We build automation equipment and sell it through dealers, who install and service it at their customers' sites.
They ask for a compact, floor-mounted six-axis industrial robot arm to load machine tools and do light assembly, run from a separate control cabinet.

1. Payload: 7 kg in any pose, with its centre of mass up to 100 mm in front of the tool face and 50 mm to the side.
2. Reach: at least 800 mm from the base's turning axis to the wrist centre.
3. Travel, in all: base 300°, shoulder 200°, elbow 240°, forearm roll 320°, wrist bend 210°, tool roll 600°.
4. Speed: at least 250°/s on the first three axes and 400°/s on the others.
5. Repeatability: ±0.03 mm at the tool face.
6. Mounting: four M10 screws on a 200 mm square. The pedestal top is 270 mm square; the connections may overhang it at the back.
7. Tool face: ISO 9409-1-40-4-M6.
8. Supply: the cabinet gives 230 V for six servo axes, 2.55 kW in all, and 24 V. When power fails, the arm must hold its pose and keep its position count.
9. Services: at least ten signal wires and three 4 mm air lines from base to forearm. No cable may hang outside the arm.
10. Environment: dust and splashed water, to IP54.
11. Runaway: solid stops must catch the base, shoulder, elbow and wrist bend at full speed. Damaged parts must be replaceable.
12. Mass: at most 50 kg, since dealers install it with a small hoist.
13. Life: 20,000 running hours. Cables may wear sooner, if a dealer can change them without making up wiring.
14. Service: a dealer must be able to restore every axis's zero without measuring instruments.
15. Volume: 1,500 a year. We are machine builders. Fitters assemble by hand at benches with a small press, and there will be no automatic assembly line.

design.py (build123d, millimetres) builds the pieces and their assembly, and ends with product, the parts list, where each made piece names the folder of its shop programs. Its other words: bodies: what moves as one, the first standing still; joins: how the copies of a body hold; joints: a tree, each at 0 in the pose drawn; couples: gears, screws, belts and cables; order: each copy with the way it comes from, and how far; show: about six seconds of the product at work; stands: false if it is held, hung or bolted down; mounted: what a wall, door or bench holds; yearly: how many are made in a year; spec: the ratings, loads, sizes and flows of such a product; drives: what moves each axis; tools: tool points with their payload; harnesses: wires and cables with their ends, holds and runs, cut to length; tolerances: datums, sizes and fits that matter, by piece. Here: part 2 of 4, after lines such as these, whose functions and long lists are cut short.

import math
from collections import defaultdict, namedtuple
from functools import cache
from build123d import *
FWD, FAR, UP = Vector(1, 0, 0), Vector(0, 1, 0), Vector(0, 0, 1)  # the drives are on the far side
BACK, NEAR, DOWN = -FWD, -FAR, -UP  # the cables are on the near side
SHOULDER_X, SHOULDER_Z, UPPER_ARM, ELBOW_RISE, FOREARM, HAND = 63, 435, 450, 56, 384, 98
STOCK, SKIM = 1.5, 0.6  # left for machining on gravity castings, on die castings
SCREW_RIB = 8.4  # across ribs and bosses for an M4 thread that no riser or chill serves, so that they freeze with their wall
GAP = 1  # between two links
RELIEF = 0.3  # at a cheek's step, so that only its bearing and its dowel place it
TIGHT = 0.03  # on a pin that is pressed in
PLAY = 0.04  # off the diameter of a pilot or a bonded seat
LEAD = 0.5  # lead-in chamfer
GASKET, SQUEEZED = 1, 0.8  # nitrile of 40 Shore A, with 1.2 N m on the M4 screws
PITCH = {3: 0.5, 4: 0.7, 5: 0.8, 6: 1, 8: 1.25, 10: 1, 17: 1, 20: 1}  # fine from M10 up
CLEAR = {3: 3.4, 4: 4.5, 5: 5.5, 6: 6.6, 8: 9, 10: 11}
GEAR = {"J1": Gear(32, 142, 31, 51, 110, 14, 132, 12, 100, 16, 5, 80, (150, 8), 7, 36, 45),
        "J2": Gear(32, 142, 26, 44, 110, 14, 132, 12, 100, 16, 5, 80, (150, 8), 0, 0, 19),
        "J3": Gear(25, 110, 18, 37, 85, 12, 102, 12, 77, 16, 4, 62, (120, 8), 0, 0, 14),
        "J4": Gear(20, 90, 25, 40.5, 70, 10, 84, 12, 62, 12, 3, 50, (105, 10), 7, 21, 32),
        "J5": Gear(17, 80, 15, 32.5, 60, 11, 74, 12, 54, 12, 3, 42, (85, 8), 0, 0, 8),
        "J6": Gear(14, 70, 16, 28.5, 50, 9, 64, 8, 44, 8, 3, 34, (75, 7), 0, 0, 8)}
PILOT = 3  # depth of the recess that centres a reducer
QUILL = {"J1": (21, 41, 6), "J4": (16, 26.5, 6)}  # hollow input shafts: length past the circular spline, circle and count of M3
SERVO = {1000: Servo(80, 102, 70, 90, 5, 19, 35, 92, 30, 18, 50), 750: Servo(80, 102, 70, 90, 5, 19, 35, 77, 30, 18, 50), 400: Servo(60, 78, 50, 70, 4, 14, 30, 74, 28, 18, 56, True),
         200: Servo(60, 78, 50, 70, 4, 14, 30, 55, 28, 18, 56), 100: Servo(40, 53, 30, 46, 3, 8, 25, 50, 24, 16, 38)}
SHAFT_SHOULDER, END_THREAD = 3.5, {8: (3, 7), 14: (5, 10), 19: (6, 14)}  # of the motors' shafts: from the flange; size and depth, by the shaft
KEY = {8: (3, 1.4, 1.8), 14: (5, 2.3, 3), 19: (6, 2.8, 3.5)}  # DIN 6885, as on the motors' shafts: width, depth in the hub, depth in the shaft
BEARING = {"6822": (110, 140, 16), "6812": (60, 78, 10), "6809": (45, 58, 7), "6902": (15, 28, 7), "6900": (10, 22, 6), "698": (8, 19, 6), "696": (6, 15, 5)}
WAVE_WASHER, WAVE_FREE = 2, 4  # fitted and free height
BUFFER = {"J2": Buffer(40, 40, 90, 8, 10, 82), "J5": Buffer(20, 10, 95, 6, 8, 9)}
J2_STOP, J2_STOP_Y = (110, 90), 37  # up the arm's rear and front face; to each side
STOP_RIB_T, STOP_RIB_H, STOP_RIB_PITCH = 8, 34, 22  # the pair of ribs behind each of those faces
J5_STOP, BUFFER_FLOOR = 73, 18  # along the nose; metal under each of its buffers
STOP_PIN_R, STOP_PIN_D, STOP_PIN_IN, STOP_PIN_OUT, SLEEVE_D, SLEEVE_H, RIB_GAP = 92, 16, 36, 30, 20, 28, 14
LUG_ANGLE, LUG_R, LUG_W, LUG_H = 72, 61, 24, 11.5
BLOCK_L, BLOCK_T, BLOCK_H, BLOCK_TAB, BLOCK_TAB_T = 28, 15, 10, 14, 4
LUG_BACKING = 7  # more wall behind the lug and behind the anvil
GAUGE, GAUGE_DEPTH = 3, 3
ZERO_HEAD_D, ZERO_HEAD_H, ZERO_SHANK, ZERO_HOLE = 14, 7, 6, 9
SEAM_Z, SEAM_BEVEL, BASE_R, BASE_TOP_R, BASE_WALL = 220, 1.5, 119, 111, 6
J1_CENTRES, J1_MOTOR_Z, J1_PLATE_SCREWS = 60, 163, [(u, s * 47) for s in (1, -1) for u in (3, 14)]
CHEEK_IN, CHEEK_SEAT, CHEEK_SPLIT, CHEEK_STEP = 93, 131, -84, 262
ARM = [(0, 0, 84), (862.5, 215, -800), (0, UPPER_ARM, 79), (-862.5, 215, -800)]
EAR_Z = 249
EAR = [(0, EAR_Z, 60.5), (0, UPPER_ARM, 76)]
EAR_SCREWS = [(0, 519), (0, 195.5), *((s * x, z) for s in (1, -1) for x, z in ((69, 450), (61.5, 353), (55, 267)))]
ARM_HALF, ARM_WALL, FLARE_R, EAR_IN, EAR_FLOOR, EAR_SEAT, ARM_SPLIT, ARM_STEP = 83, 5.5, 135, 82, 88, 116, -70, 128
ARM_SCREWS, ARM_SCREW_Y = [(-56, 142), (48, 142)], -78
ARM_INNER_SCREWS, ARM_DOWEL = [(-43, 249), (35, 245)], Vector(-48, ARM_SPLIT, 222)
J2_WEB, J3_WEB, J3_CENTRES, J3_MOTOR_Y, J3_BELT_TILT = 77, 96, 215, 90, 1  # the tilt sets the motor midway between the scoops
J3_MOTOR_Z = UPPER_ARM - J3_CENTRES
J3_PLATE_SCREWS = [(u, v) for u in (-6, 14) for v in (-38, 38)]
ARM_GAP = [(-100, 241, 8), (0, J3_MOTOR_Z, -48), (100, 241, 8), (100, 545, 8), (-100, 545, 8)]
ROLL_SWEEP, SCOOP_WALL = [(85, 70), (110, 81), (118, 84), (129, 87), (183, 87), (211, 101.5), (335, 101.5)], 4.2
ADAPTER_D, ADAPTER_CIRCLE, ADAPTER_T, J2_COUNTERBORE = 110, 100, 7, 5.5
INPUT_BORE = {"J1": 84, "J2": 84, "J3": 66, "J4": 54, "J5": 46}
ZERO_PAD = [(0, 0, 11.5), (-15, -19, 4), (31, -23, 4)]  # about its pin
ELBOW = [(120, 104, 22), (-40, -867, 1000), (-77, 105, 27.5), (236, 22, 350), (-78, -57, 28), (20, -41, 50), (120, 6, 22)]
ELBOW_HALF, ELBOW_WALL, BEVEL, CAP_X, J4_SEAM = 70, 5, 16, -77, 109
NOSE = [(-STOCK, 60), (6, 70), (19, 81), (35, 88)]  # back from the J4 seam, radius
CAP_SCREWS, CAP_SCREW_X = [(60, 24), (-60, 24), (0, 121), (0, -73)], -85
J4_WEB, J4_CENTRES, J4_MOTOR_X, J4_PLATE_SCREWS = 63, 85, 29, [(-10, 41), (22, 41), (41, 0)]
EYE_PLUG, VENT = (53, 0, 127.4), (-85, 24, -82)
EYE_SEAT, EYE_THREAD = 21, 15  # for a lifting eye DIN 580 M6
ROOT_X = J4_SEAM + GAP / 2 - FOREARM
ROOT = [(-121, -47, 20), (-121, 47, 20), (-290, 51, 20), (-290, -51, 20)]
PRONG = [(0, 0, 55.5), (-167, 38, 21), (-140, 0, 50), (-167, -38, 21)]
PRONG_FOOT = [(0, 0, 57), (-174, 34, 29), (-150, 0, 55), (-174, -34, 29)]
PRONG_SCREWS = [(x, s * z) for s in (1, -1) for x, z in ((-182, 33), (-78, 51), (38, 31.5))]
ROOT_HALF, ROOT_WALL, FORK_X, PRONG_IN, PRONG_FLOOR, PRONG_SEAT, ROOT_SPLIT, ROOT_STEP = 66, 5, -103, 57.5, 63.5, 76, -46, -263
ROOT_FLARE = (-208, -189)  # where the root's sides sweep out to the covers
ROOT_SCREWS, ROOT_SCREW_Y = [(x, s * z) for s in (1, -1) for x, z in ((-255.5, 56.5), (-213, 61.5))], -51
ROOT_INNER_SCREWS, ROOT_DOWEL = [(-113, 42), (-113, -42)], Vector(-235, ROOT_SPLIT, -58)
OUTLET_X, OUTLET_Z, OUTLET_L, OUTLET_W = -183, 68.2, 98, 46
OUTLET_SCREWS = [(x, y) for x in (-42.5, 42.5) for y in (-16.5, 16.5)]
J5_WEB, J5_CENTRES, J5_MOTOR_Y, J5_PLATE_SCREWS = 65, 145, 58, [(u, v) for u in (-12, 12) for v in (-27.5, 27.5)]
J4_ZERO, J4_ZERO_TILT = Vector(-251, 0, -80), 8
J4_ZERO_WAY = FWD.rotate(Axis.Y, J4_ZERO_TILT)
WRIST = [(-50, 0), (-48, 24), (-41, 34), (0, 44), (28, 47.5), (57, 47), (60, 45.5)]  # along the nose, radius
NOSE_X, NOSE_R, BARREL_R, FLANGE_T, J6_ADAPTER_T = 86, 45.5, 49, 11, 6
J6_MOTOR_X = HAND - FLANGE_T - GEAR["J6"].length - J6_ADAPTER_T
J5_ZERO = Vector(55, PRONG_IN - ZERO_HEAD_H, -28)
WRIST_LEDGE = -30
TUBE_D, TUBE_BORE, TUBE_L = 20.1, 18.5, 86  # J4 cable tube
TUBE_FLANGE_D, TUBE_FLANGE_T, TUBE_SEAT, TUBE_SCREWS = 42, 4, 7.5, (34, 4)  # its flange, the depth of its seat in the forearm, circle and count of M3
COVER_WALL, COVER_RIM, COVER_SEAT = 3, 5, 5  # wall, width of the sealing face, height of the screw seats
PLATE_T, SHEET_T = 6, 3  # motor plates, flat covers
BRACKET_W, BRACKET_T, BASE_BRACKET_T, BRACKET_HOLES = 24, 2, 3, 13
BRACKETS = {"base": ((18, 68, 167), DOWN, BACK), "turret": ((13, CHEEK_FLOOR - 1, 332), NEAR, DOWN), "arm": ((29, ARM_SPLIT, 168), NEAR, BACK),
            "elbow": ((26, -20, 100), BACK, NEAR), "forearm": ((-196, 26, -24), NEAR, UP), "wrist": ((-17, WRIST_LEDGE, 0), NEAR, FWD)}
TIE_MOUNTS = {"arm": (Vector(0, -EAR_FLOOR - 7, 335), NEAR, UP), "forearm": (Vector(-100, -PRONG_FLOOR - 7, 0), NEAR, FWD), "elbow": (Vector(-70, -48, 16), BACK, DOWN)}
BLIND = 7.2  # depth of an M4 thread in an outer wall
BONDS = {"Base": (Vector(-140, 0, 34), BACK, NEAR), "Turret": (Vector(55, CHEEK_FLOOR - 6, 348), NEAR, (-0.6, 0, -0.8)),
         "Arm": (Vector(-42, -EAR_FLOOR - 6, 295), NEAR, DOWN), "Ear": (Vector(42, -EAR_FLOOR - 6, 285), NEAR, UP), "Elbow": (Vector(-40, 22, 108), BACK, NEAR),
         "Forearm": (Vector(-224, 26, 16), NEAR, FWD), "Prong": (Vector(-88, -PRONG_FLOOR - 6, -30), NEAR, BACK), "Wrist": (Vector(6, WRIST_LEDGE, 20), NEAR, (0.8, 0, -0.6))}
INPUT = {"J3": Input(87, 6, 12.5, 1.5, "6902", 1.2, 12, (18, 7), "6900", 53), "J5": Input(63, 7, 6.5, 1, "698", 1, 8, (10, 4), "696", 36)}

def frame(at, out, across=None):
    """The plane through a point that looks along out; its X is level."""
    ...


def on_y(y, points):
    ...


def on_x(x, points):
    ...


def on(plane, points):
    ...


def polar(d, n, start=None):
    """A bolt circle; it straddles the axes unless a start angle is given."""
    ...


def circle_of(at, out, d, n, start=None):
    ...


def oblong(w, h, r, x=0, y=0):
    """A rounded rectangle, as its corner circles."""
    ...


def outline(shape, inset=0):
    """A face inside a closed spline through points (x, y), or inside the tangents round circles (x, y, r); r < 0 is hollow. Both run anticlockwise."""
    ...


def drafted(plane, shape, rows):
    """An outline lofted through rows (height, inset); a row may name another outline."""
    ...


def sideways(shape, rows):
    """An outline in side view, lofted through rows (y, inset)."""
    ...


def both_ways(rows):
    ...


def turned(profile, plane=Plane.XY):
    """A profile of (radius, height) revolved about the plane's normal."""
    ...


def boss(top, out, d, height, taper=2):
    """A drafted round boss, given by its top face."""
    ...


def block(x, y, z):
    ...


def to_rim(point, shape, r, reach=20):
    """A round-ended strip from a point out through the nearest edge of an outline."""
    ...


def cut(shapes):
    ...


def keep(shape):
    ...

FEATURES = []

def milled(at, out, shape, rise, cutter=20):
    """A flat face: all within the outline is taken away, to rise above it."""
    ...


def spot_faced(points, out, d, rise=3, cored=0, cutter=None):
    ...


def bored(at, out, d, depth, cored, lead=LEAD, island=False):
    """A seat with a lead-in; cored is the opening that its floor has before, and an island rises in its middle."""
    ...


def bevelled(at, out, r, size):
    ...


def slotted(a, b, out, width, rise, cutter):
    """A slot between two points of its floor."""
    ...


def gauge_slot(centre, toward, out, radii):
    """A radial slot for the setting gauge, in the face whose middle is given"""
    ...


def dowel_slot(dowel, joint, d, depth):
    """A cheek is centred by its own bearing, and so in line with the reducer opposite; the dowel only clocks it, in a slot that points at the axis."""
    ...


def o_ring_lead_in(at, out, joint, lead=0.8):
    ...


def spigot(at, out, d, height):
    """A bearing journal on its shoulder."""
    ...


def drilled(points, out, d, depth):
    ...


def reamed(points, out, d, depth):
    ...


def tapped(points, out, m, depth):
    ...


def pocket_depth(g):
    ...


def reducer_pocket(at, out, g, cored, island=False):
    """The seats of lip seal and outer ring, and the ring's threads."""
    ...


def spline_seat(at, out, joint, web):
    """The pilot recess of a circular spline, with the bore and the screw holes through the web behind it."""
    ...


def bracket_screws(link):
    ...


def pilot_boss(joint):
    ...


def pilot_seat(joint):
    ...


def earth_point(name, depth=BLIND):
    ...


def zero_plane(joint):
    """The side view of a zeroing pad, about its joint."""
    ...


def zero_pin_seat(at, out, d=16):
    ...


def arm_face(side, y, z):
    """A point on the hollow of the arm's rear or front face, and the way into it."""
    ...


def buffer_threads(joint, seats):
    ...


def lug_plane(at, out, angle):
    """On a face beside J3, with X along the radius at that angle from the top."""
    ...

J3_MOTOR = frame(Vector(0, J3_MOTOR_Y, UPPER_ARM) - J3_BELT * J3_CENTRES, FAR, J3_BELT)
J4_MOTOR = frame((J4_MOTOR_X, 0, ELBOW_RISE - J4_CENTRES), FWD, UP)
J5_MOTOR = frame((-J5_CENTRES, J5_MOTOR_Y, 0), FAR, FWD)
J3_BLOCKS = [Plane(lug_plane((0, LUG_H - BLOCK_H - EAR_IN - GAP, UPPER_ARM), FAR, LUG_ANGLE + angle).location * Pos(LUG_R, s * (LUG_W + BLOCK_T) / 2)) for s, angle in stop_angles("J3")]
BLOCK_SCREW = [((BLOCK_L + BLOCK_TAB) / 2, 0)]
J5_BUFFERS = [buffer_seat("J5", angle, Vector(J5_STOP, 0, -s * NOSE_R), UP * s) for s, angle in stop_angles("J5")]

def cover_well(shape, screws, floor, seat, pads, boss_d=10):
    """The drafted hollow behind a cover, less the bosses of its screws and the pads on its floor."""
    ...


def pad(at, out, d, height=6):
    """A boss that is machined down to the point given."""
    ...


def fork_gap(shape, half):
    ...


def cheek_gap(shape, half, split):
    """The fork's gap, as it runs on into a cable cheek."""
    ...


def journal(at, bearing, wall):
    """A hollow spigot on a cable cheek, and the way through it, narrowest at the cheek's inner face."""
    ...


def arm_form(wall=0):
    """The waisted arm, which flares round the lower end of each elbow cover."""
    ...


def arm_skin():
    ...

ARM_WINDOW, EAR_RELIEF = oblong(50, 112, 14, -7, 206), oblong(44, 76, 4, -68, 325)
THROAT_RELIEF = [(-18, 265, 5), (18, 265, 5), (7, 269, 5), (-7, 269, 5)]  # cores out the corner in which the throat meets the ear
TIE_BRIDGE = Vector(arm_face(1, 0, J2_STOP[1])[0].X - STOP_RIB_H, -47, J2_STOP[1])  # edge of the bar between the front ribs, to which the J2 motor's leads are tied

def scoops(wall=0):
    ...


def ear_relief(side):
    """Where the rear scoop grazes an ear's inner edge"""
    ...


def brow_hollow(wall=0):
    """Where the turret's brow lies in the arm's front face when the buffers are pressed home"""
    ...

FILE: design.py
def stop_ribs():
    """Two ribs across the arm behind each face that lands on buffers"""
    return [sideways(oblong(2 * STOP_RIB_H, STOP_RIB_T, 3, arm_face(s, 0, z)[0].X, z + k * STOP_RIB_PITCH / 2), both_ways([(0, 0), (ARM_HALF, -1)])) for s, z in zip((-1, 1), J2_STOP) for k in (-1, 1)]


@cache
def arm_cores():
    _, d, width = BEARING["6822"]
    mouth = CHEEK_IN - GAP
    with BuildPart() as core:
        add(arm_form(ARM_WALL))
        cut(sideways(ARM_GAP, [(-130, -7), (130, -7)]))
        cut([block((-99, 99), (-130, ARM_SPLIT + 11), (ARM_STEP - 7, 400)), block((-99, 99), (ARM_HALF - 6, 130), (EAR_Z - 64, 400))])
        cut([sideways(to_rim(p, ARM, 8, 22), [(ARM_SPLIT + 24, 0), (ARM_SPLIT, -1)]) for p in ARM_SCREWS + ARM_INNER_SCREWS])
        cut([pad((0, J2_WEB, 0), NEAR, ADAPTER_D + 2), boss(NEAR * (mouth - width - 6), FAR, d + 16, 9)])
        cut([boss(zero_plane("J2").offset(14).origin, NEAR, 14, 8), *scoops(SCOOP_WALL), brow_hollow(ARM_WALL)])
        x, y, z = TIE_BRIDGE
        cut([*stop_ribs(), sideways(oblong(5, STOP_RIB_PITCH, 1, x + 3, z), [(y - 2.5, 0), (y + 2.5, 0.2)])])
        r = INPUT_BORE["J2"] / 2 - STOCK
        add(turned([(0, -115), (d / 2 - 3, -115), (d / 2 - 2, -65), (r, -65), (r, 72), (r - 1.2, 115), (0, 115)], frame((0, 0, 0), FAR)))
        add(sideways(ARM_WINDOW, [(ARM_SPLIT + 13, -0.4), (ARM_SPLIT - 22, 0.6)]))
        add(sideways(THROAT_RELIEF, [(69, 0), (EAR_IN, 0.5)]))
        add(sideways(oblong(64, 67, 9, J3_MOTOR.origin.X, J3_MOTOR_Z), [(70, -0.5), (EAR_FLOOR + 14, 0.5)]))
    with BuildPart() as gap:
        add(fork_gap(ARM_GAP, EAR_IN + GAP))
        add([hollow & sideways(oblong(180, 190, 8, 0, 200), both_ways([(0, 0), (EAR_IN - 4, 2)])) for hollow in (*scoops(), brow_hollow())])
        add(ear_relief(1))
        cut(pad((0, EAR_IN, UPPER_ARM), NEAR, 122))
        add(boss((0, 112, UPPER_ARM), FAR, INPUT_BORE["J3"] - 5.5, 36))
    return [core.part, gap.part]


def make_upper_arm():
    g, mouth, ear = GEAR["J2"], CHEEK_IN - GAP, Vector(0, EAR_IN, UPPER_ARM)
    _, d, width = BEARING["6822"]
    with BuildPart() as arm:
        add(arm_skin())
        cut(arm_cores())
        # cable side
        milled((0, ARM_SPLIT, ARM_STEP), NEAR, oblong(190, 180, 10, 0, 90), 20)
        tapped(on_y(ARM_SPLIT, ARM_SCREWS + ARM_INNER_SCREWS), NEAR, 8, 18)
        reamed(ARM_DOWEL, NEAR, 6, 8)
        tapped(bracket_screws("arm"), NEAR, 4, 13)
        spot_faced(NEAR * mouth, NEAR, 160, cored=d - 10)
        bored(NEAR * mouth, NEAR, d, width + WAVE_WASHER, d - 10)
        spot_faced((0, J2_WEB, 0), NEAR, ADAPTER_D + 3, cored=INPUT_BORE["J2"] - 6, cutter=10)
        spot_faced(circle_of((0, J2_WEB + J2_COUNTERBORE, 0), NEAR, g.spline_circle, g.spline_n), NEAR, 9.5, 6)
        tapped(circle_of((0, J2_WEB, 0), NEAR, ADAPTER_CIRCLE, 4, 0), NEAR, 5, 8.5)
        spot_faced(ear, NEAR, 126, cored=INPUT_BORE["J3"] - 6)
        spline_seat(ear, NEAR, "J3", J3_WEB - EAR_IN - PILOT)
        gauge_slot(ear + FAR * GAP, zero_plane("J3").origin, NEAR, (73, 81))
        # drive side
        milled((0, EAR_SEAT, 350), FAR, oblong(240, 440, 20), 3, 40)
        tapped(on_y(EAR_SEAT, EAR_SCREWS), FAR, 4, 8)
        spot_faced(FAR * mouth, FAR, 146, cored=INPUT_BORE["J2"] - 6)
        spline_seat(FAR * mouth, FAR, "J2", mouth - PILOT - J2_WEB)
        spot_faced((0, J3_WEB, UPPER_ARM), FAR, 96, cored=INPUT_BORE["J3"] - 6)
        spot_faced(on(J3_MOTOR, J3_PLATE_SCREWS), FAR, 12)
        tapped(on(J3_MOTOR, J3_PLATE_SCREWS), FAR, 4, 9)
        zero_pin_seat(zero_plane("J2").origin, FAR)
        o_ring_lead_in((0, J2_WEB, 0), NEAR, "J2")
        o_ring_lead_in((0, J3_WEB, UPPER_ARM), FAR, "J3")
    return arm.part


def arm_cheek_hollows():
    return [block((-300, 300), (ARM_SPLIT + STOCK, 200), (0, 700)), cheek_gap(ARM_GAP, EAR_IN + GAP, ARM_SPLIT),
            sideways(oblong(94, 48, 8, 0, 177), [(ARM_SPLIT + 3, 0), (-80, 1)]), *(boss((x, -92, 186), NEAR, 16, 14) for x in (-36, 36)),
            scoops()[1] & sideways(oblong(40, 70, 4, 47, 228), [(ARM_SPLIT + 3, 0), (-EAR_IN, 0.5)]), ear_relief(-1)]


def anvil():
    """The wedge between the two stop blocks, and their seats"""
    corners = [seat.from_local_coords((s * k * (BLOCK_L / 2 + 1), s * (BLOCK_T / 2 - STOCK + 3), 0)) for s, seat in zip((-1, 1), J3_BLOCKS) for k in (1, -1)]
    return [sideways([(p.X, p.Z, 3) for p in corners], [(-EAR_IN - GAP - 1, 0), (LUG_H - EAR_IN - GAP, 0.3)]),
            *(drafted(seat, oblong(BLOCK_L + BLOCK_TAB, BLOCK_T - 1, 2, BLOCK_TAB / 2), [(-3, 0), (STOCK, 0.2)]) for seat in J3_BLOCKS)]


@cache
def arm_cheek_casting():
    hub, way = journal((0, GAP - EAR_IN, UPPER_ARM), "6812", 5.5)
    pads = [pad(p, NEAR, 14) for p in on_y(-EAR_FLOOR - 1, ARM_INNER_SCREWS)] + [pad(at, out, 9, 10) for at, out, _ in (TIE_MOUNTS["arm"], BONDS["Arm"], BONDS["Ear"])]
    pads.append(sideways(oblong(170, 36, 3, 0, UPPER_ARM - LUG_R - 4), [(1 - EAR_FLOOR, -3), (-EAR_FLOOR - LUG_BACKING, 1)]))  # rib behind the anvil
    with BuildPart() as cheek:
        add(arm_form())
        keep(sideways(oblong(400, 500, 5, 0, ARM_STEP - STOCK + 249.5), [(ARM_SPLIT + 3, 0), (-130, 2)]))
        cut(arm_cheek_hollows())
        add(hub)
        add(anvil())
        cut(cover_well(EAR, EAR_SCREWS, -EAR_FLOOR, -EAR_SEAT, pads))
        cut([way, sideways(oblong(54, 62, 18, -3, 238), [(ARM_SPLIT + 3, 0), (-EAR_FLOOR - 4, -1)])])
    return cheek.part


def make_arm_cheek():
    with BuildPart() as cheek:
        add(arm_cheek_casting())
        milled((0, -EAR_SEAT, 350), NEAR, oblong(240, 440, 20), 3, 40)
        tapped(on_y(-EAR_SEAT, EAR_SCREWS), NEAR, 4, 8)
        for x, z in ARM_SCREWS:
            milled((x, ARM_SCREW_Y, z), NEAR, [(0, 0, 8.5), (math.copysign(30, x), 0, 8.5)], 14, 12)
        spot_faced(on_y(-EAR_FLOOR - 1, ARM_INNER_SCREWS) + [TIE_MOUNTS["arm"][0]], NEAR, 16)
        tapped(*TIE_MOUNTS["arm"][:2], 4, BLIND)
        earth_point("Arm")
        earth_point("Ear")
        milled((0, ARM_SPLIT, 205), FAR, oblong(200, 220, 20), 3, 40)
        milled((0, -88, ARM_STEP + RELIEF), FAR, oblong(190, 24, 10, 0, 12), 22)
        drilled(on_y(ARM_SPLIT, ARM_SCREWS + ARM_INNER_SCREWS), FAR, CLEAR[8], 21)
        dowel_slot(ARM_DOWEL, UP * UPPER_ARM, 6, 7)
        spigot((0, GAP - EAR_IN, UPPER_ARM), FAR, BEARING["6812"][0] - PLAY, BEARING["6812"][2])
        for s, seat in zip((-1, 1), J3_BLOCKS):
            slotted(*on(seat, [(-BLOCK_L / 2 - 3, -s), (BLOCK_L / 2 + BLOCK_TAB, -s)]), FAR, BLOCK_T + 2, BLOCK_H + 1, 12)
            tapped(on(seat, BLOCK_SCREW), FAR, 4, 8.5)
    return cheek.part


# ================================================================ elbow housing
def nose_trim(at, out, wall):
    """What is turned off a bevelled box, so that it ends round at the J4 seam."""
    with BuildPart() as trim:
        with BuildSketch(Plane.XZ):
            with BuildLine():
                curve = Spline([(r - wall, -back - wall) for back, r in NOSE])
                Polyline(curve @ 1, (190, -NOSE[-1][0] - 6 - wall), (190, 60), (0, 60), (0, STOCK - wall), curve @ 0)
            make_face()
        revolve(axis=Axis.Z)
    return frame(at, out, DOWN) * trim.part


@cache
def elbow_form(wall=0):
    with BuildPart() as form:
        add(sideways(ELBOW, both_ways([(0, wall), (ELBOW_HALF - BEVEL - wall / 2, wall + 1.2), (ELBOW_HALF + 1 - wall, BEVEL + 2 + wall / 2)])))
        with BuildSketch(Plane.XY):  # the sides draw in toward the rear
            with BuildLine():
                side = ThreePointArc((-125, ELBOW_HALF - 5.5 - wall), (35, ELBOW_HALF - wall), (150, ELBOW_HALF - 2.8 - wall))
                mirror(side, Plane.XZ)
                for end in (side @ 0, side @ 1):
                    Line(end, (end.X, -end.Y))
            make_face()
        extrude(amount=200, both=True, mode=Mode.INTERSECT)
        cut(nose_trim((J4_SEAM - GAP / 2, 0, ELBOW_RISE), FWD, wall))
    return form.part


@cache
def elbow_skin():
    with BuildPart() as skin:
        add(elbow_form())
        cut(block((-200, CAP_X - 5), (-99, 99), (-150, 200)))
        add([pad(FAR * (EAR_IN - GAP), FAR, 126, 30), pad(NEAR * (EAR_IN - GAP), NEAR, 92, 18)])
        add(drafted(zero_plane("J3"), ZERO_PAD, [(-STOCK, 0), (9, -1)]))
        add(drafted(lug_plane(NEAR * (EAR_IN - GAP - 0.2), NEAR, LUG_ANGLE), oblong(BLOCK_L + 7, LUG_W, 2, LUG_R - 2), [(0, 0), (-LUG_H - 2, -0.3)]))
        add(sideways([(70, -18, 6), (102, -20.5, 3.5), (96, -8, 4)], both_ways([(0, 0), (4, 0.3), (6, 2.3)])))  # zeroing anvil
        cut(sideways([(101, ELBOW_RISE, 4), (115, ELBOW_RISE, 4)], [(63, 0), (75, -1)]))  # zero mark
    return skin.part


def cap_bosses(r, rows, tail=None):
    return [drafted(Plane.YZ, [(y, z, r), (1.4 * y, z + (0 if y else math.copysign(20, z)), tail or r)], rows) for y, z in CAP_SCREWS]


@cache
def elbow_cores():
    g, mouth, nose, rib = GEAR["J3"], EAR_IN - GAP, J4_SEAM - GAP / 2, SCREW_RIB / 2
    floor, seat = mouth - pocket_depth(g), nose - (GEAR["J4"].length - 2 * PILOT - GAP)
    with BuildPart() as core:
        add(elbow_form(ELBOW_WALL))
        keep(block((CAP_X - 4, 88), (-99, 99), (-150, 200)))
        cut(turned([(0, 0), (56, 0), (61.3, -9), (62.7, -50), (0, -50)], frame(FAR * (floor - 12), NEAR)))  # cup round the J3 reducer
        add([boss(p, FAR, 10, 6, 30) for p in circle_of(FAR * (floor - 8), FAR, g.ring_circle, g.ring_n, 0)])  # its floor is cored between the screws
        cut(boss((J4_WEB - STOCK, 0, ELBOW_RISE), BACK, 104, 50))
        cut(cap_bosses(5.5, [(CAP_X - 6, 0), (CAP_X + 14, 0)], ELBOW_WALL / 2))
        cut(boss(zero_plane("J3").offset(14).origin, NEAR, 14, 8))
        cut(drafted(lug_plane(NEAR * (ELBOW_HALF - ELBOW_WALL), FAR, LUG_ANGLE), oblong(BLOCK_L + 16, 2 * LUG_W - 4, 8, LUG_R - 4), [(-3.5, -5), (LUG_BACKING, 0)]))
        cut(boss(Vector(EYE_PLUG) + DOWN * (EYE_THREAD + 6), DOWN, 15, EYE_THREAD + 6, 18))
        cut(drafted(frame(*TIE_MOUNTS["elbow"][:2]), [(0, 0, rib), (16, 9, ELBOW_WALL / 2)], [(STOCK, 0), (-13, -0.25)]))
        posts, (a, b, c) = J4_MOTOR.offset(PLATE_T - STOCK), J4_PLATE_SCREWS
        cut([drafted(posts, [(*p, rib), (p[0], 70, rib)], [(0, 0), (15, -0.25)]) for p in (a, b)] + [drafted(posts, [(*c, 5.5), (c[0] + 1, 0, 5.5)], [(0, 0), (32, -1)])])
        cut(drafted(frame(*BRACKETS["elbow"]), [(0, -BRACKET_HOLES / 2, rib), (0, 30, rib)], [(STOCK, 0), (-12, -0.25)]))
        cut(drafted(frame(*BONDS["Elbow"][:2]), [(0, 0, rib), (0, 24, ELBOW_WALL / 2)], [(STOCK, 0), (-12, -0.25)]))
        add(boss(FAR * (mouth + 20), FAR, g.d - 6, mouth + 20 - floor - STOCK, 1.5))
        add(boss(FAR * (floor + 3), FAR, 84, 10))
        cut(pilot_boss("J3"))
        add(boss(NEAR * (mouth + 20), NEAR, BEARING["6812"][1] - 8, 45, 1.5))
        r = INPUT_BORE["J4"] / 2 - STOCK
        add(turned([(0, 55), (r, 55), (r, seat + STOCK), (47, seat + STOCK), (47, nose + STOCK), (66, nose + STOCK), (66, nose + 20), (0, nose + 23)], frame(UP * ELBOW_RISE, FWD)))
        add(sideways(oblong(26, 250, 5, CAP_X - STOCK - 13, 24), [(-80, 0), (80, 0)]))
    return [core.part]


def make_elbow_housing():
    g, mouth, nose = GEAR["J4"], EAR_IN - GAP, Vector(J4_SEAM - GAP / 2, 0, ELBOW_RISE)
    seat = nose + BACK * (g.length - 2 * PILOT - GAP)
    plate = on(J4_MOTOR.offset(PLATE_T), J4_PLATE_SCREWS)
    _, d, width = BEARING["6812"]
    with BuildPart() as housing:
        add(elbow_skin())
        cut(elbow_cores())
        milled((CAP_X, 0, 24), BACK, oblong(220, 300, 20), 3, 40)
        tapped(on_x(CAP_X, CAP_SCREWS), BACK, 4, 10)
        spot_faced((J4_WEB, 0, ELBOW_RISE), BACK, 69, cored=INPUT_BORE["J4"] - 6)
        spot_faced(plate + bracket_screws("elbow"), BACK, 20)
        tapped(plate + bracket_screws("elbow"), BACK, 4, 9)
        earth_point("Elbow", 9)
        spot_faced(*TIE_MOUNTS["elbow"][:2], 16)
        tapped(*TIE_MOUNTS["elbow"][:2], 4, 9)
        spot_faced(FAR * mouth, FAR, 132, cored=100)
        reducer_pocket(FAR * mouth, FAR, GEAR["J3"], 80, island=True)
        pilot_seat("J3")
        zero_pin_seat(zero_plane("J3").origin, FAR)
        spot_faced(NEAR * mouth, NEAR, 98, cored=d - 10)
        bored(NEAR * mouth, NEAR, d, width + WAVE_WASHER, d - 10)
        spot_faced(nose, FWD, 134, cored=90)
        bored(nose, FWD, g.seal[0], g.seal[1] + LEAD, 90)
        spot_faced(seat, FWD, 76, cored=INPUT_BORE["J4"] - 6)
        spline_seat(seat, FWD, "J4", seat.X - PILOT - J4_WEB)
        gauge_slot(nose + BACK * 3.5, DOWN, FWD, (73, 81))
        spot_faced(EYE_PLUG, UP, EYE_SEAT)
        tapped(EYE_PLUG, UP, 6, EYE_THREAD)
    return housing.part


@cache
def elbow_cap_casting():
    rim = CAP_X - SQUEEZED + SKIM
    with BuildPart() as room:
        add(elbow_form(COVER_WALL + 0.5))
        cut(cap_bosses(7.5, [(CAP_X + 2, 0), (-125, -2)]))
        cut(drafted(Plane.YZ, [(VENT[1], VENT[2], 7), (VENT[1], VENT[2] - 9, 7)], [(CAP_X + 2, 0), (-125, -2)]))
    with BuildPart() as cap:
        add(elbow_form())
        keep(block((-200, rim), (-99, 99), (-150, 200)))
        cut(room.part)
        cut(cap_bosses(4.5, [(CAP_SCREW_X, 0), (-125, -1.4)])[:2])
        cut([boss(p, FWD, 9, 40) for p in on_x(CAP_SCREW_X, CAP_SCREWS[2:])])
    return cap.part


def make_elbow_cap():
    with BuildPart() as cap:
        add(elbow_cap_casting())
        milled((CAP_X - SQUEEZED, 0, 24), FWD, oblong(220, 300, 20), 2, 40)
        drilled(on_x(CAP_X - SQUEEZED, CAP_SCREWS), FWD, CLEAR[4], 9)
        spot_faced(VENT, DOWN, 10, 5)
        tapped(VENT, DOWN, 5, 9)
    return cap.part


# ================================================================ forearm
@cache
def root_form(wall=0):
    with BuildPart() as form:
        add(sideways(ROOT, both_ways([(0, wall), (ROOT_HALF - BEVEL + 1 - wall / 2, wall + 1.1), (ROOT_HALF - wall, BEVEL - 1 + wall / 2)])))
        cut(nose_trim((ROOT_X, 0, 0), BACK, wall))
    return form.part


def root_flare():
    (start, end), top = ROOT_FLARE, PRONG_SEAT + STOCK
    with BuildPart() as flare:
        with BuildSketch():
            with BuildLine():
                sweep_out = TangentArc((start, ROOT_HALF - 0.1), (end, top), tangent=(1, 0))
                Polyline(sweep_out @ 1, (end + 20, top), (end + 20, ROOT_HALF - 2), (start, ROOT_HALF - 2), sweep_out @ 0)
            make_face()
        extrude(amount=60, both=True)
        keep(sideways(ROOT, [(ROOT_HALF - 3, BEVEL - 0.5), (top + 1, BEVEL + 3.5)]))
    return flare.part


@cache
def forearm_form():
    with BuildPart() as form:
        add([root_form(), root_flare(), root_flare().mirror(Plane.XZ)])
        add(sideways(PRONG_FOOT, both_ways([(0, -1.3), (63, 0), (68, -2.2, [PRONG[0][:2] + (54.5,), *((x - 3, z, r) for x, z, r in PRONG[1:])]), (PRONG_SEAT + STOCK, -0.3, PRONG)])))
    return form.part


@cache
def forearm_skin():
    with BuildPart() as skin:
        add(forearm_form())
        cut(sideways(oblong(500, 400, 5, ROOT_STEP + STOCK + 250.5), [(ROOT_SPLIT - STOCK, 0), (-90, -1.5)]))
        add(sideways([(-266, -78, 5), (-254.5, -81.5, 5), (-252, -62, 5), (-260, -62, 5)], both_ways([(0, 0), (6, 0.3), (8, 2.3)])))  # zeroing lug
        add(sideways(oblong(OUTLET_L, 10, 3, OUTLET_X, OUTLET_Z - 3), both_ways([(0, 0), (OUTLET_W / 2, 0.6)])))
        cut(sideways([(ROOT_X - 6, 0, 4), (ROOT_X + 7, 0, 4)], [(63, 0), (75, -1)]))  # zero mark
        cut(cover_well(PRONG, PRONG_SCREWS, PRONG_FLOOR, PRONG_SEAT, [pad((0, J5_WEB, 0), FAR, 64)]))
        cut(sideways(oblong(56, 76, 8, -J5_CENTRES), [(J5_MOTOR_Y - 1, 0.4), (PRONG_FLOOR + 2, 0)]))
        add([pad(p, FAR, 10, 4) for p in on(J5_MOTOR, J5_PLATE_SCREWS)])
    return skin.part


FOREARM_GAP = oblong(190, 170, 8, FORK_X + 95)

@cache
def forearm_cores():
    with BuildPart() as core:
        add(root_form(ROOT_WALL))
        keep(block((ROOT_X + 14, FORK_X - 7), (ROOT_SPLIT + 7, 99), (-99, 99)))
        cut([block((-196, 0), (PRONG_IN, 99), (-99, 99)), block((-179, 0), (J5_MOTOR_Y - 7, 99), (-44, 44))])
        cut([sideways([(x, z, 6.5), (x + (20 if x > -120 else 0), z + (0 if x > -120 else math.copysign(20, z)), 6.5)], [(ROOT_SPLIT + 16, 0), (ROOT_SPLIT, -0.5)])
             for x, z in ROOT_SCREWS + ROOT_INNER_SCREWS + [(ROOT_DOWEL.X, ROOT_DOWEL.Z)]])
        cut([boss((OUTLET_X + x, y, OUTLET_Z - 13), DOWN, 10, 12) for x, y in OUTLET_SCREWS])
        cut([boss(p + NEAR * 12, NEAR, 9, 8) for p in on(J5_MOTOR, J5_PLATE_SCREWS)])
        cut(drafted(frame(*BRACKETS["forearm"]), oblong(11, BRACKET_W, 5), [(STOCK, 0), (-48, -1.5)]))
        cut(boss(BONDS["Forearm"][0] + NEAR * STOCK, NEAR, SCREW_RIB, 42, 1))
        add([boss(seat.offset(-BUFFER_FLOOR).origin, seat.z_dir, 8, 17, 12) for seat in J5_BUFFERS])  # the buffers' posts are cored from behind
        add(sideways(oblong(126, 96, 14, -184), [(ROOT_SPLIT + 9, -0.3), (ROOT_SPLIT - 22, 0.6)]))
        add(sideways(oblong(47, 43, 5, -J5_CENTRES), [(45, -0.4), (J5_MOTOR_Y + 14, 0.4)]))
        add(drafted(Plane.XY, oblong(72, 32, 8, OUTLET_X), [(55, 0), (OUTLET_Z + 16, 0)]))
        cut(boss((ROOT_X + PILOT + TUBE_SEAT + 11, 0, 0), FWD, TUBE_FLANGE_D + 2, 9, 30))
        add(turned([(0, -24), (13, -24), (12.5, STOCK), (64, STOCK), (64, 18), (0, 21)], frame((ROOT_X, 0, 0), BACK)))
    with BuildPart() as gap:
        add(fork_gap(FOREARM_GAP, PRONG_IN + GAP))
        cut([pad((0, PRONG_IN, 0), NEAR, 92)] + [boss(seat.origin, seat.z_dir, BUFFER["J5"].d, 32) for seat in J5_BUFFERS])
        add(boss((0, 80, 0), FAR, INPUT_BORE["J5"] - 5, 28))
    return [core.part, gap.part]


def make_forearm():
    g, root, prong = GEAR["J4"], Vector(ROOT_X, 0, 0), Vector(0, PRONG_IN, 0)
    with BuildPart() as forearm:
        add(forearm_skin())
        cut(forearm_cores())
        milled((ROOT_STEP, ROOT_SPLIT, 0), NEAR, oblong(180, 200, 10, 90), 24)
        tapped(on_y(ROOT_SPLIT, ROOT_SCREWS + ROOT_INNER_SCREWS), NEAR, 5, 12.5)
        reamed(ROOT_DOWEL, NEAR, 4, 5)
        spot_faced(prong, NEAR, 96, cored=INPUT_BORE["J5"] - 6)
        spline_seat(prong, NEAR, "J5", J5_WEB - PRONG_IN - PILOT)
        spot_faced(bracket_screws("forearm"), NEAR, 20)
        tapped(bracket_screws("forearm"), NEAR, 4, 9)
        earth_point("Forearm", 9)
        gauge_slot(prong + FAR * GAP, J5_ZERO, NEAR, (52, 60))
        milled((-67, PRONG_SEAT, 0), FAR, oblong(340, 210, 20), 3, 40)
        tapped(on_y(PRONG_SEAT, PRONG_SCREWS), FAR, 4, 8)
        spot_faced((0, J5_WEB, 0), FAR, 68, cored=INPUT_BORE["J5"] - 6)
        o_ring_lead_in((0, J5_WEB, 0), FAR, "J5")
        spot_faced(on(J5_MOTOR, J5_PLATE_SCREWS), FAR, 12)
        tapped(on(J5_MOTOR, J5_PLATE_SCREWS), FAR, 4, 8)
        spot_faced(root, BACK, 134, cored=20)
        bored(root, BACK, g.d, PILOT, 20)
        bored(root + FWD * PILOT, BACK, TUBE_FLANGE_D, TUBE_SEAT, 20)  # the cable tube's seat, bored in line with the reducer's
        tapped(circle_of(root + FWD * (PILOT + TUBE_SEAT), BACK, *TUBE_SCREWS), BACK, 3, 7)
        tapped(circle_of(root + FWD * PILOT, BACK, g.ring_circle, g.ring_n), BACK, g.m, 7)
        milled((OUTLET_X, 0, OUTLET_Z), UP, oblong(OUTLET_L + 4, OUTLET_W + 4, 6), 4, 12)
        tapped([(OUTLET_X + x, y, OUTLET_Z) for x, y in OUTLET_SCREWS], UP, 4, 8)
        buffer_threads("J5", J5_BUFFERS)
        spot_faced(J4_ZERO, J4_ZERO_WAY, 11, 5)
        reamed(J4_ZERO, J4_ZERO_WAY, ZERO_SHANK, 22)
    return forearm.part


def forearm_cheek_hollows():
    return [block((-400, 200), (ROOT_SPLIT + STOCK, 200), (-200, 200)), cheek_gap(FOREARM_GAP, PRONG_IN + GAP, ROOT_SPLIT),
            sideways(oblong(126, 98, 14, -184), [(ROOT_SPLIT + 3, 0), (-55, 1), (-59.5, 5)])]


@cache
def forearm_cheek_casting():
    hub, way = journal((0, GAP - PRONG_IN, 0), "6809", 4.5)
    pads = [pad(p, NEAR, 10) for p in on_y(-PRONG_FLOOR - 1, ROOT_INNER_SCREWS)] + [pad(at, out, 9, 10) for at, out, _ in (TIE_MOUNTS["forearm"], BONDS["Prong"])]
    with BuildPart() as cheek:
        add(forearm_form())
        keep(sideways(oblong(500, 400, 5, ROOT_STEP - STOCK + 249.5), [(ROOT_SPLIT + 3, 0), (-90, 1.5)]))
        cut(forearm_cheek_hollows())
        add(hub)
        cut(cover_well(PRONG, PRONG_SCREWS, -PRONG_FLOOR, -PRONG_SEAT, pads))
        cut([way, sideways(oblong(50, 60, 12, -148), [(-56, 0), (-PRONG_FLOOR - 4, -0.6)])])
    return cheek.part


def make_forearm_cheek():
    with BuildPart() as cheek:
        add(forearm_cheek_casting())
        milled((-67, -PRONG_SEAT, 0), NEAR, oblong(340, 210, 20), 3, 40)
        tapped(on_y(-PRONG_SEAT, PRONG_SCREWS), NEAR, 4, 8)
        spot_faced([p for p in on_y(ROOT_SCREW_Y, ROOT_SCREWS)[::2]], NEAR, 10, 16)
        for x, z in ROOT_SCREWS[1::2]:
            milled((x, ROOT_SCREW_Y, z), NEAR, [(0, 0, 5.5), (0, math.copysign(16, z), 5.5)], 16, 8)
        spot_faced(on_y(-PRONG_FLOOR - 1, ROOT_INNER_SCREWS) + [TIE_MOUNTS["forearm"][0]], NEAR, 12)
        tapped(*TIE_MOUNTS["forearm"][:2], 4, BLIND)
        earth_point("Prong")
        milled((-185, ROOT_SPLIT, 0), FAR, oblong(230, 220, 20), 3, 40)
        milled((ROOT_STEP + RELIEF, -70, 0), FAR, oblong(24, 200, 10, -12), 28)
        drilled(on_y(ROOT_SPLIT, ROOT_SCREWS + ROOT_INNER_SCREWS), FAR, CLEAR[5], 20)
        dowel_slot(ROOT_DOWEL, Vector(), 4, 4)
        spigot((0, GAP - PRONG_IN, 0), FAR, BEARING["6809"][0] - PLAY, BEARING["6809"][2])
    return cheek.part


# ================================================================ wrist body
@cache
def wrist_skin():
    half = PRONG_IN - GAP + STOCK
    with BuildPart() as skin:
        add(turned([(r, x) for x, r in WRIST] + [(NOSE_R, NOSE_X + 4), (0, NOSE_X + 4)], frame((0, 0, 0), FWD, UP)))
        add(turned([(0, -half), (BARREL_R - 1.5, -half), (BARREL_R, 0), (BARREL_R - 1.5, half), (0, half)], frame((0, 0, 0), FAR)))
        add(pad(J5_ZERO, FAR, ZERO_HEAD_D, 30))
    return skin.part


@cache
def wrist_cores():
    g, s, mouth = GEAR["J5"], SERVO[100], PRONG_IN - GAP
    brake_end = J6_MOTOR_X - s.stator - s.brake
    with BuildPart() as core:
        add(turned([(0, -mouth - 18), (25, -mouth - 18), (25.8, -44), (38, -44), (42, -40), (42, 13), (38, 17), (32, 17), (31, mouth - pocket_depth(g) + STOCK),
                    (g.d / 2 - STOCK, mouth - pocket_depth(g) + STOCK), (g.d / 2 - 3, mouth + 18), (0, mouth + 18)], frame((0, 0, 0), FAR)))
        cut(block((-40, 40), (22, mouth - pocket_depth(g) - 2), (-40, 40)))  # wall that shuts the reducer's grease in
        add(drafted(Plane.YZ, oblong(47, 46, 7, -1.5), [(brake_end - 2, 0), (J6_MOTOR_X + 3, 0)]))
        add(boss((brake_end - s.encoder - 1.5, 0, 0), BACK, s.cap + 3, s.encoder))
        cut([pilot_boss("J5"), drafted(frame(*BRACKETS["wrist"]), oblong(34, BRACKET_W, 5, -11), [(STOCK, 0), (-8, -0.3)]),
             drafted(frame(*BONDS["Wrist"][:2]), [(0, 0, 5), (0, 22, 5)], [(STOCK, 0), (-8, -0.3)])])
        r = GEAR["J6"].d / 2 - STOCK
        add(turned([(0, J6_MOTOR_X + STOCK), (r, J6_MOTOR_X + STOCK), (r, NOSE_X + STOCK), (50, NOSE_X + STOCK), (50, NOSE_X + 20), (0, NOSE_X + 22)], frame((0, 0, 0), FWD)))
    return [core.part]


def make_wrist_body():
    g, mouth = GEAR["J6"], PRONG_IN - GAP
    _, d, width = BEARING["6809"]
    with BuildPart() as wrist:
        add(wrist_skin())
        cut(wrist_cores())
        spot_faced(FAR * mouth, FAR, 100, cored=72)
        reducer_pocket(FAR * mouth, FAR, GEAR["J5"], 58, island=True)
        pilot_seat("J5")
        zero_pin_seat(J5_ZERO, FAR)
        spot_faced(NEAR * mouth, NEAR, 100, cored=d - 10)
        bored(NEAR * mouth, NEAR, d, width + WAVE_WASHER, d - 10)
        spot_faced(FAR * WRIST_LEDGE, NEAR, d - 4, mouth + WRIST_LEDGE, cored=10)
        tapped([*bracket_screws("wrist"), BONDS["Wrist"][0]], NEAR, 4, 9.5)
        spot_faced(FWD * NOSE_X, FWD, 96, cored=g.d - 6)
        bevelled(FWD * NOSE_X, FWD, NOSE_R, SEAM_BEVEL)
        gauge_slot(FWD * NOSE_X, UP, FWD, (41.5, 48))
        bored(FWD * NOSE_X, FWD, g.seal[0], g.seal[1] + LEAD, g.d - 6)
        bored(FWD * (NOSE_X - g.seal[1] - LEAD), FWD, g.d, NOSE_X - g.seal[1] - LEAD - J6_MOTOR_X, 40)
        tapped(circle_of(FWD * J6_MOTOR_X, FWD, g.ring_circle, g.ring_n), FWD, g.m, 9)
    return wrist.part


HUB = {"J2": 8, "J3": 10, "J5": 9, "J6": 13.5}  # of the wave generators
# A screw in the shaft's end draws each of these hubs and its spacer against the shaft's shoulder; at J3 and J5 the pilot bearing's inner ring is in the stack too.
SPACER_D = {"J2": 30, "J3": 20, "J5": 13, "J6": 15}
J2_END_WASHER, END_WASHER = [(26, 5)], [(12.5, 2), (8.5, 0.5)]  # diameter and length of each step; at J5 the small step lies on the bearing
END_SCREW = END_THREAD[8]
Pulley = namedtuple("Pulley", "teeth width flange hub_d hub", defaults=[0, 0])
J1_PULLEY, PULLEY_34, PULLEY_30, PULLEY_24, PULLEY_18 = Pulley(34, 14, 1.5, 38, 8), Pulley(34, 14, 1.5), Pulley(30, 13, 1.5), Pulley(24, 13, 1.5, 32, 8), Pulley(18, 10, 1)
BELT_PITCH, GROOVE_DEPTH, GROOVE_R, GROOVE_FLANK, TOOTH_TIP_R = 5, 2.2, 1.6, 7, 0.48  # HTD 5M
CORD, CORD_GROOVE = 1.5, (1.2, 2)  # O-rings, depth and width of their grooves
KEY_LENGTH = {8: 8, 14: 12}


def stepped(steps, start, sign, lead):
    """The profile of (diameter, length) steps, with a chamfer on each proud corner; a step without a diameter is a cone between its neighbours."""
    points, z = [], start
    for k, (d, length) in enumerate(steps):
        for end, way, other in ((z, 1, k - 1), (z + length, -1, k + 1)) * (d is not None):
            proud = 9 if not 0 <= other < len(steps) else 0 if steps[other][0] is None else sign * (d - steps[other][0]) / 2
            c = min(lead, round(length / 3, 1), round(0.6 * proud, 1)) if d else 0
            points += [(d / 2 - sign * c, end), (d / 2, end + way * c)][::way] if c > 0 else [(d / 2, end)]
        z += length
    return points


def turned_blank(start, outside, inside=None, grooves=(), plain=False, dome=0, bell=0, lead=LEAD):
    """Revolves the steps; grooves are (radius, start, width, inside); a plain bore is only drilled; dome and bell round the first end, outside and inside."""
    outer, inner = stepped(outside, start, 1, lead), stepped(inside or [(0, sum(length for _, length in outside))], start, -1, lead)
    corners = [(side[1][0], start) for side in (outer, inner)]
    sharp = [[corner] + side[2:] if radius else side for side, corner, radius in zip((outer, inner), corners, (dome, bell))]
    for side, (r, _), radius, sign in zip((outer, inner), corners, (dome, bell), (1, -1)):
        side[:2] = [(r - sign * radius, start), (r, start + radius)] if radius else side[:2]
    FEATURES.append(dict(kind="turn", outside=outer, inside=inner, grooves=grooves, plain=plain, dome=dome, bell=bell))
    with BuildSketch(Plane.XZ) as section:
        Polygon(*sharp[0], *sharp[1][::-1], align=None)
        for corner, radius in zip(corners, (dome, bell)):
            if radius:
                fillet(section.vertices().sort_by_distance((*corner, 0))[0], radius)
        for r, z, width, within in grooves:
            with Locations((r, z)):
                Rectangle(3, width, align=(Align.MAX if within else Align.MIN, Align.MIN), mode=Mode.SUBTRACT)
    revolve(section.sketch, Axis.Z)


def o_ring_groove(joint, z):
    return INPUT_BORE[joint] / 2 - CORD_GROOVE[0], z - CORD_GROOVE[1] / 2, CORD_GROOVE[1], False


O_RING_AT = {"J2": ADAPTER_T + 4, "J3": 4, "J5": 2.2}


def make_j2_motor_adapter():
    s = SERVO[1000]
    with BuildPart() as adapter:
        turned_blank(0, [(ADAPTER_D, ADAPTER_T), (INPUT_BORE["J2"] - PLAY, 8)], [(s.pilot, ADAPTER_T + 8)], [o_ring_groove("J2", O_RING_AT["J2"])])
        drilled(circle_of((0, 0, 0), DOWN, ADAPTER_CIRCLE, 4, 0), DOWN, CLEAR[5], ADAPTER_T + 0.3)
        tapped(circle_of((0, 0, 0), DOWN, s.circle, 4), DOWN, s.m, ADAPTER_T + 1.7)
    return adapter.part


def make_j6_motor_adapter():
    s, g, top = SERVO[100], GEAR["J6"], UP * J6_ADAPTER_T
    with BuildPart() as adapter:
        turned_blank(0, [(g.d - PLAY, J6_ADAPTER_T)], [(s.pilot, J6_ADAPTER_T)])
        drilled(circle_of(top, UP, g.ring_circle, g.ring_n), UP, CLEAR[g.m], J6_ADAPTER_T + 0.3)
        tapped(circle_of(top, UP, s.circle, 4), UP, s.m, J6_ADAPTER_T + 1.1)
    return adapter.part


def input_housing(joint, counterbore=0):
    i, g = INPUT[joint], GEAR[joint]
    _, d, width = BEARING[i.bearing]
    with BuildPart() as housing:
        turned_blank(-i.flange, [(i.d, i.flange), (INPUT_BORE[joint] - PLAY, i.spigot)], [(round(0.86 * d), i.lip), (d, i.flange + i.spigot - i.lip)],
                     [o_ring_groove(joint, O_RING_AT[joint]), (round(0.525 * d, 1), i.lip - i.flange + width, i.clip + 0.1, True)], plain=True)
        holes = circle_of(DOWN * i.flange, DOWN, g.spline_circle, g.spline_n)
        if counterbore:
            spot_faced([p + UP * counterbore for p in holes], DOWN, 6, counterbore)
        drilled(holes, DOWN, CLEAR[g.m], i.flange + 0.3)
    return housing.part


J5_COUNTERBORE = 3.2


def make_j3_input_housing():
    return input_housing("J3")


def make_j5_input_housing():
    return input_housing("J5", J5_COUNTERBORE)


def shaft_y(joint):
    """Where the shoulder of an input shaft lies, which its main bearing stands on."""
    i = INPUT[joint]
    return (J3_WEB if joint == "J3" else J5_WEB) + i.flange - i.lip - BEARING[i.bearing][2]


def shaft_sizes(joint):
    """Seal land and wave generator seat below the shoulder, the shaft's end above it, and the middles of the two keys."""
    i, g, pulley, face = INPUT[joint], GEAR[joint], *((PULLEY_24, EAR_IN) if joint == "J3" else (PULLEY_18, PRONG_IN))
    land, end, inset = shaft_y(joint) - face, i.pulley + pulley.width + pulley.flange + pulley.hub, KEY_LENGTH[g.shaft] / 2 + 1.5
    seat = g.spline_t - 3 + HUB[joint] - LEAD
    return land, seat, end, (inset - land - seat, end - inset)


def input_shaft(joint):
    i, d, (land, seat, end, keys) = INPUT[joint], GEAR[joint].shaft, shaft_sizes(joint)
    (bore, _, width), tip, (w, _, depth) = BEARING[i.bearing], BEARING[i.pilot][0], KEY[d]
    tip_length = spacer_length(joint) + BEARING[i.pilot][2]
    outer = [(bore, i.pulley), (d - PLAY / 2, end - i.pulley)] if bore > d else [(bore, end)]
    with BuildPart() as shaft:
        turned_blank(-land - seat - tip_length, [(tip - PLAY / 4, tip_length), (d - PLAY / 2, seat), (i.seal[0], land), *outer], grooves=[(round(0.475 * bore, 2), width, i.clip - 0.1, False)])
        tapped(DOWN * (land + seat + tip_length), DOWN, *END_SCREW)
        for z in keys:
            milled((d / 2 - depth, 0, z), FWD, [(0, s * (KEY_LENGTH[d] - w) / 2, w / 2) for s in (1, -1)], depth, 4 if w > 4 else 2.5)
    return shaft.part


def make_j3_input_shaft():
    return input_shaft("J3")


def make_j5_input_shaft():
    return input_shaft("J5")


def keyway(bore, low, high):
    w, depth, _ = KEY[bore]
    FEATURES.append(dict(kind="keyway", w=w, to=bore / 2 + depth, span=(low, high)))
    cut(block((0, bore / 2 + depth), (-w / 2, w / 2), (low, high)))


def spacer_length(joint):
    return round((GEAR_AT[joint].offset(hub_middle(joint)).origin - SPACER_AT[joint].origin).length - HUB[joint] / 2, 1)


def hub_spacer(joint):
    """Between the shoulder of a motor's shaft and the wave generator; it slides on over the key."""
    d, length = GEAR[joint].shaft, spacer_length(joint)
    with BuildPart() as spacer:
        turned_blank(0, [(SPACER_D[joint], length)], [(d, length)], lead=0.3)
        keyway(d, 0, length)
    return spacer.part


def pilot_spacer(joint):
    """Between the pilot bearing and the wave generator; its neck touches the inner ring only."""
    (bore, d, _), length = BEARING[INPUT[joint].pilot], spacer_length(joint)
    with BuildPart() as spacer:
        turned_blank(0, [(round(bore + (d - bore) / 4, 1), 1), (SPACER_D[joint], length - 1)], [(bore, length)], lead=0.3)
    return spacer.part


def make_j2_hub_spacer():
    return hub_spacer("J2")


def make_j3_hub_spacer():
    return pilot_spacer("J3")


def make_j5_hub_spacer():
    return pilot_spacer("J5")


def make_j6_hub_spacer():
    return hub_spacer("J6")


def end_washer(steps, m):
    with BuildPart() as washer:
        turned_blank(0, steps, [(CLEAR[m], sum(length for _, length in steps))], plain=True, lead=0.2)
    return washer.part


def make_j2_end_washer():
    return end_washer(J2_END_WASHER, END_THREAD[GEAR["J2"].shaft][0])


def make_end_washer():
    return end_washer(END_WASHER, END_SCREW[0])


def tip_radius(pulley):
    return round(pulley.teeth * BELT_PITCH / math.tau - 0.57, 2)


def groove(p, off=0):
    """The edges of the groove on X, from tip to tip: tip radius, flank, root, flank, tip radius; off moves them into the air."""
    rim, flank = tip_radius(p) - TOOTH_TIP_R, FWD.rotate(Axis.Z, GROOVE_FLANK)
    root, across = FWD * (tip_radius(p) - GROOVE_DEPTH + GROOVE_R), UP.cross(flank)
    foot = root + across * (GROOVE_R + TOOTH_TIP_R)
    tip = foot + flank * (math.sqrt(rim ** 2 - foot.dot(across) ** 2) - foot.dot(flank))
    half = [tip + way.normalized() * (TOOTH_TIP_R + off) for way in (tip, tip.normalized() - across, -across)] + [root + across * (GROOVE_R - off)]
    points = half + [root + BACK * (GROOVE_R - off)] + [Vector(q.X, -q.Y) for q in half[::-1]]
    return [Edge.make_three_point_arc(*points[k:k + 3]) if k % 3 == 0 else Edge.make_line(*points[k:k + 2]) for k in (0, 2, 3, 5, 6)]


def toothed_pulley(p, bore, quill=None):
    """Screwed to the end of a hollow input shaft, or on a fitted key (P9) with a set screw over it; a hub has a second one, square to the first."""
    r, length, edges = tip_radius(p), p.width + p.flange + p.hub, groove(p)
    ends = [edges[-1] @ 1, (edges[-1] @ 1) * 1.1, (edges[0] @ 0) * 1.1, edges[0] @ 0]
    gap = Face(Wire(edges + [Edge.make_line(a, b) for a, b in zip(ends, ends[1:])]))
    with BuildPart() as pulley:
        turned_blank(p.width - length, [(p.hub_d, p.hub)] * bool(p.hub) + [(round(2 * r + 4), p.flange), (2 * r, p.width)], [(GEAR[quill].shaft, 2), (bore, length - 2)] if quill else [(bore, length)])
        FEATURES.append(dict(kind="teeth", points=[UP * p.width], out=UP, pulley=p))
        with BuildSketch():
            with PolarLocations(0, p.teeth):
                add(gap)
        extrude(amount=p.width, mode=Mode.SUBTRACT)
        if quill:
            drilled(circle_of(UP * p.width, UP, *QUILL[quill][1:]), UP, CLEAR[3], length + 0.3)
        else:
            keyway(bore, p.width - length, p.width)
            if p.hub:
                for way in (FWD, FAR):
                    tapped(way * p.hub_d / 2 + DOWN * (p.flange + p.hub / 2), way, 4, (p.hub_d - bore) / 2 + 1.5)
            else:
                tapped((r, 0, p.width / 2), FWD, 3, round(r - bore / 2, 1))
    return pulley.part


def make_j1_motor_pulley():
    return toothed_pulley(J1_PULLEY, 19)


def make_j1_input_pulley():
    return toothed_pulley(PULLEY_34, 35, "J1")


def make_j4_input_pulley():
    return toothed_pulley(PULLEY_30, 21, "J4")


def make_pulley_24():
    return toothed_pulley(PULLEY_24, 14)


def make_pulley_18():
    return toothed_pulley(PULLEY_18, 8)


def cable_tube(d, bore, length, flange_d, flange_t):
    """A moulding that keeps the harness off the fast input shaft; the diameters are those at its free end."""
    r, wide, taper = bore / 2, flange_d / 2 - 0.2, length * math.tan(math.radians(0.55))
    inside = [(r + taper + 1.2, -flange_t), (r + taper + 0.3, 0.6 - flange_t), (r + taper, 0), (r, length)]
    FEATURES.append(dict(kind="moulded", bore=inside))
    with BuildPart() as tube:
        with BuildSketch(Plane.XZ) as section:
            Polygon((wide, -flange_t), (wide - 0.1, 0), (d / 2 + taper, 0), (d / 2, length), *inside[::-1], align=None)
            fillet(section.vertices().sort_by_distance((d / 2 + taper, 0, 0))[0], 0.6)
        revolve(axis=Axis.Z)
        cut(block((wide - 1, wide + 1), (-wide, wide), (-flange_t, 0)))  # flat for the gate
    return tube.part


def make_j1_cable_tube():
    return cable_tube(33, 29, 91, 64, 3)


def make_j4_cable_tube():
    """Keeps the harness off the fast input shaft. Its flange is screwed into the forearm, and 20 N bend its free end by 0.02; reducer and pulley slide on and off over it."""
    with BuildPart() as tube:
        turned_blank(0, [(TUBE_FLANGE_D - PLAY, TUBE_FLANGE_T), (TUBE_D, TUBE_L - TUBE_FLANGE_T)], [(TUBE_BORE, TUBE_L)], plain=True, bell=3, lead=0.3)
        drilled(circle_of((0, 0, 0), DOWN, *TUBE_SCREWS), DOWN, CLEAR[3], TUBE_FLANGE_T + 0.3)
    return tube.part


def make_j1_stop_pin():
    with BuildPart() as pin:
        turned_blank(-STOP_PIN_IN, [(STOP_PIN_D + TIGHT, STOP_PIN_IN + STOP_PIN_OUT)])
    return pin.part


FLANGE_D, FLANGE_CIRCLE, FLANGE_SEAT = 50, 40, 5  # ISO 9409-1-40-4-M6
SKIRT_D, SKIRT_RIM, SKIRT_H = 69, 0.8, 3  # the shallow cone behind it, which shields the seal


def make_tool_flange():
    g, face = GEAR["J6"], UP * FLANGE_T
    with BuildPart() as flange:
        turned_blank(-2, [(g.wave + 4 - PLAY, 2), (SKIRT_D, SKIRT_RIM), (None, SKIRT_H - SKIRT_RIM), (FLANGE_D, FLANGE_T - SKIRT_H)], [(0, FLANGE_T - 4), (25, 6)])
        spot_faced(circle_of(UP * FLANGE_SEAT, UP, g.spline_circle, g.spline_n), UP, 6.5, FLANGE_T - FLANGE_SEAT)
        drilled(circle_of(UP * FLANGE_SEAT, UP, g.spline_circle, g.spline_n), UP, CLEAR[g.m], FLANGE_SEAT + 0.3)
        tapped(circle_of(face, UP, FLANGE_CIRCLE, 4), UP, 6, 7)
        reamed(face + NEAR * FLANGE_CIRCLE / 2, UP, 6, 6)
        gauge_slot(face, FAR, UP, (FLANGE_D / 2 - 2, FLANGE_D / 2 + 2))
    return flange.part


def make_zeroing_pin():
    with BuildPart() as pin:
        turned_blank(-ZERO_HEAD_H, [(ZERO_HEAD_D, ZERO_HEAD_H), (ZERO_SHANK + TIGHT, ZERO_HOLE - 1)], dome=4)
        gauge_slot(DOWN * ZERO_HEAD_H, FWD, DOWN, (-ZERO_HEAD_D / 2 - 2, ZERO_HEAD_D / 2 + 2))
    return pin.part


def make_zeroing_cartridge():
    with BuildPart() as cartridge:
        turned_blank(-6, [(10, 6), (ZERO_SHANK + TIGHT, 19)])
        reamed(DOWN * 6, DOWN, GAUGE, 26)  # guides the gauge's pin
    return cartridge.part


# ================================================================ plates, brackets and gaskets
def cut_blank(sketch, thickness):
    FEATURES.append(dict(kind="blank", shape=extrude(sketch, thickness, dir=UP), thickness=thickness))


def motor_plate(watts, ears, slots, m, rim=2):
    """Slides along X in its slots to tension the belt"""
    s = SERVO[watts]
    corners = [(x, y, s.m + rim) for x, y in polar(s.circle, 4)]
    with BuildPart() as plate:
        with BuildSketch() as shape:
            add([outline(corners), outline(ears)])
            Circle(s.pilot / 2 + 4.5)
            Circle(s.pilot / 2 - 1, mode=Mode.SUBTRACT)
            for u, v, length in slots:
                with Locations((u, v)):
                    SlotCenterToCenter(length, CLEAR[m], mode=Mode.SUBTRACT)
        cut_blank(shape.sketch, PLATE_T)
        bored(UP * PLATE_T, UP, s.pilot, PLATE_T + 0.5, s.pilot - 2)
        tapped(circle_of(UP * PLATE_T, UP, s.circle, 4), UP, s.m, PLATE_T + 2 * PITCH[s.m])
    return plate.part


def make_j1_motor_plate():
    (u0, v), (u1, _) = J1_PLATE_SCREWS[:2]
    return motor_plate(750, oblong(34, 2 * v + 13, 6, (u0 + u1) / 2), [((u0 + u1) / 2, s * v, abs(u1 - u0) + 4) for s in (1, -1)], 5)


def make_j3_motor_plate():
    return motor_plate(400, oblong(36, 89, 7, 4), [(*p, 3) for p in J3_PLATE_SCREWS], 4, rim=0.5)


def make_j4_motor_plate():
    return motor_plate(200, [(43, 0, 7), (24, 41, 7), (-12, 41, 7), (0, -12, 7)], [(*p, 3) for p in J4_PLATE_SCREWS], 4)


def make_j5_motor_plate():
    return motor_plate(100, oblong(41, 67, 6), [(*p, 3) for p in J5_PLATE_SCREWS], 4)


def make_j3_stop_block():
    with BuildPart() as stop:  # screwed down by its tab
        add(block((-BLOCK_L / 2, BLOCK_L / 2 + BLOCK_TAB), (-BLOCK_T / 2, BLOCK_T / 2), (0, BLOCK_H)))
        milled((BLOCK_L / 2, 0, BLOCK_TAB_T), UP, oblong(2 * BLOCK_TAB, 3 * BLOCK_T, 9, BLOCK_TAB), BLOCK_H, 16)
        drilled([(*p, BLOCK_TAB_T) for p in BLOCK_SCREW], UP, CLEAR[4], BLOCK_TAB_T + 0.3)
    return stop.part


def pierced(shape, screws, m, window=None):
    with BuildSketch() as sketch:
        add(shape)
        with Locations(screws):
            Circle(CLEAR[m] / 2, mode=Mode.SUBTRACT)
        if window:
            add(window, mode=Mode.SUBTRACT)
    return sketch.sketch


def disc(d):
    return Face(Wire.make_circle(d / 2))


CONNECTOR_PLATE = [(52, 19.5, 10.5), (49, 191.5, 10.5), (-49, 191.5, 10.5), (-52, 19.5, 10.5)]
MOTOR_SOCKET, DATA_SOCKET, USER_SOCKET, CELL_HOLDER = (0, 70), (-20, 172), (-24, 135), (20, 172)
SOCKET_FLANGE, SOCKET_BODY, SOCKET_LOCKS = (82, 62), (68, 44), 58
SOCKET_SCREWS = [(x, MOTOR_SOCKET[1] + y) for x in (-36, 36) for y in (-27, 27)]
BASE_AIR = [(x, y) for x in (10, 30) for y in (124, 144)]
OUTLET_SOCKET, OUTLET_AIR = (-20, 0), [(x, y) for x in (7, 27) for y in (-8, 8)]
BOARD, BOARD_W, BOARD_L, BOARD_T, STANDOFF = (-42, 0), 64, 88, 1.6, 12
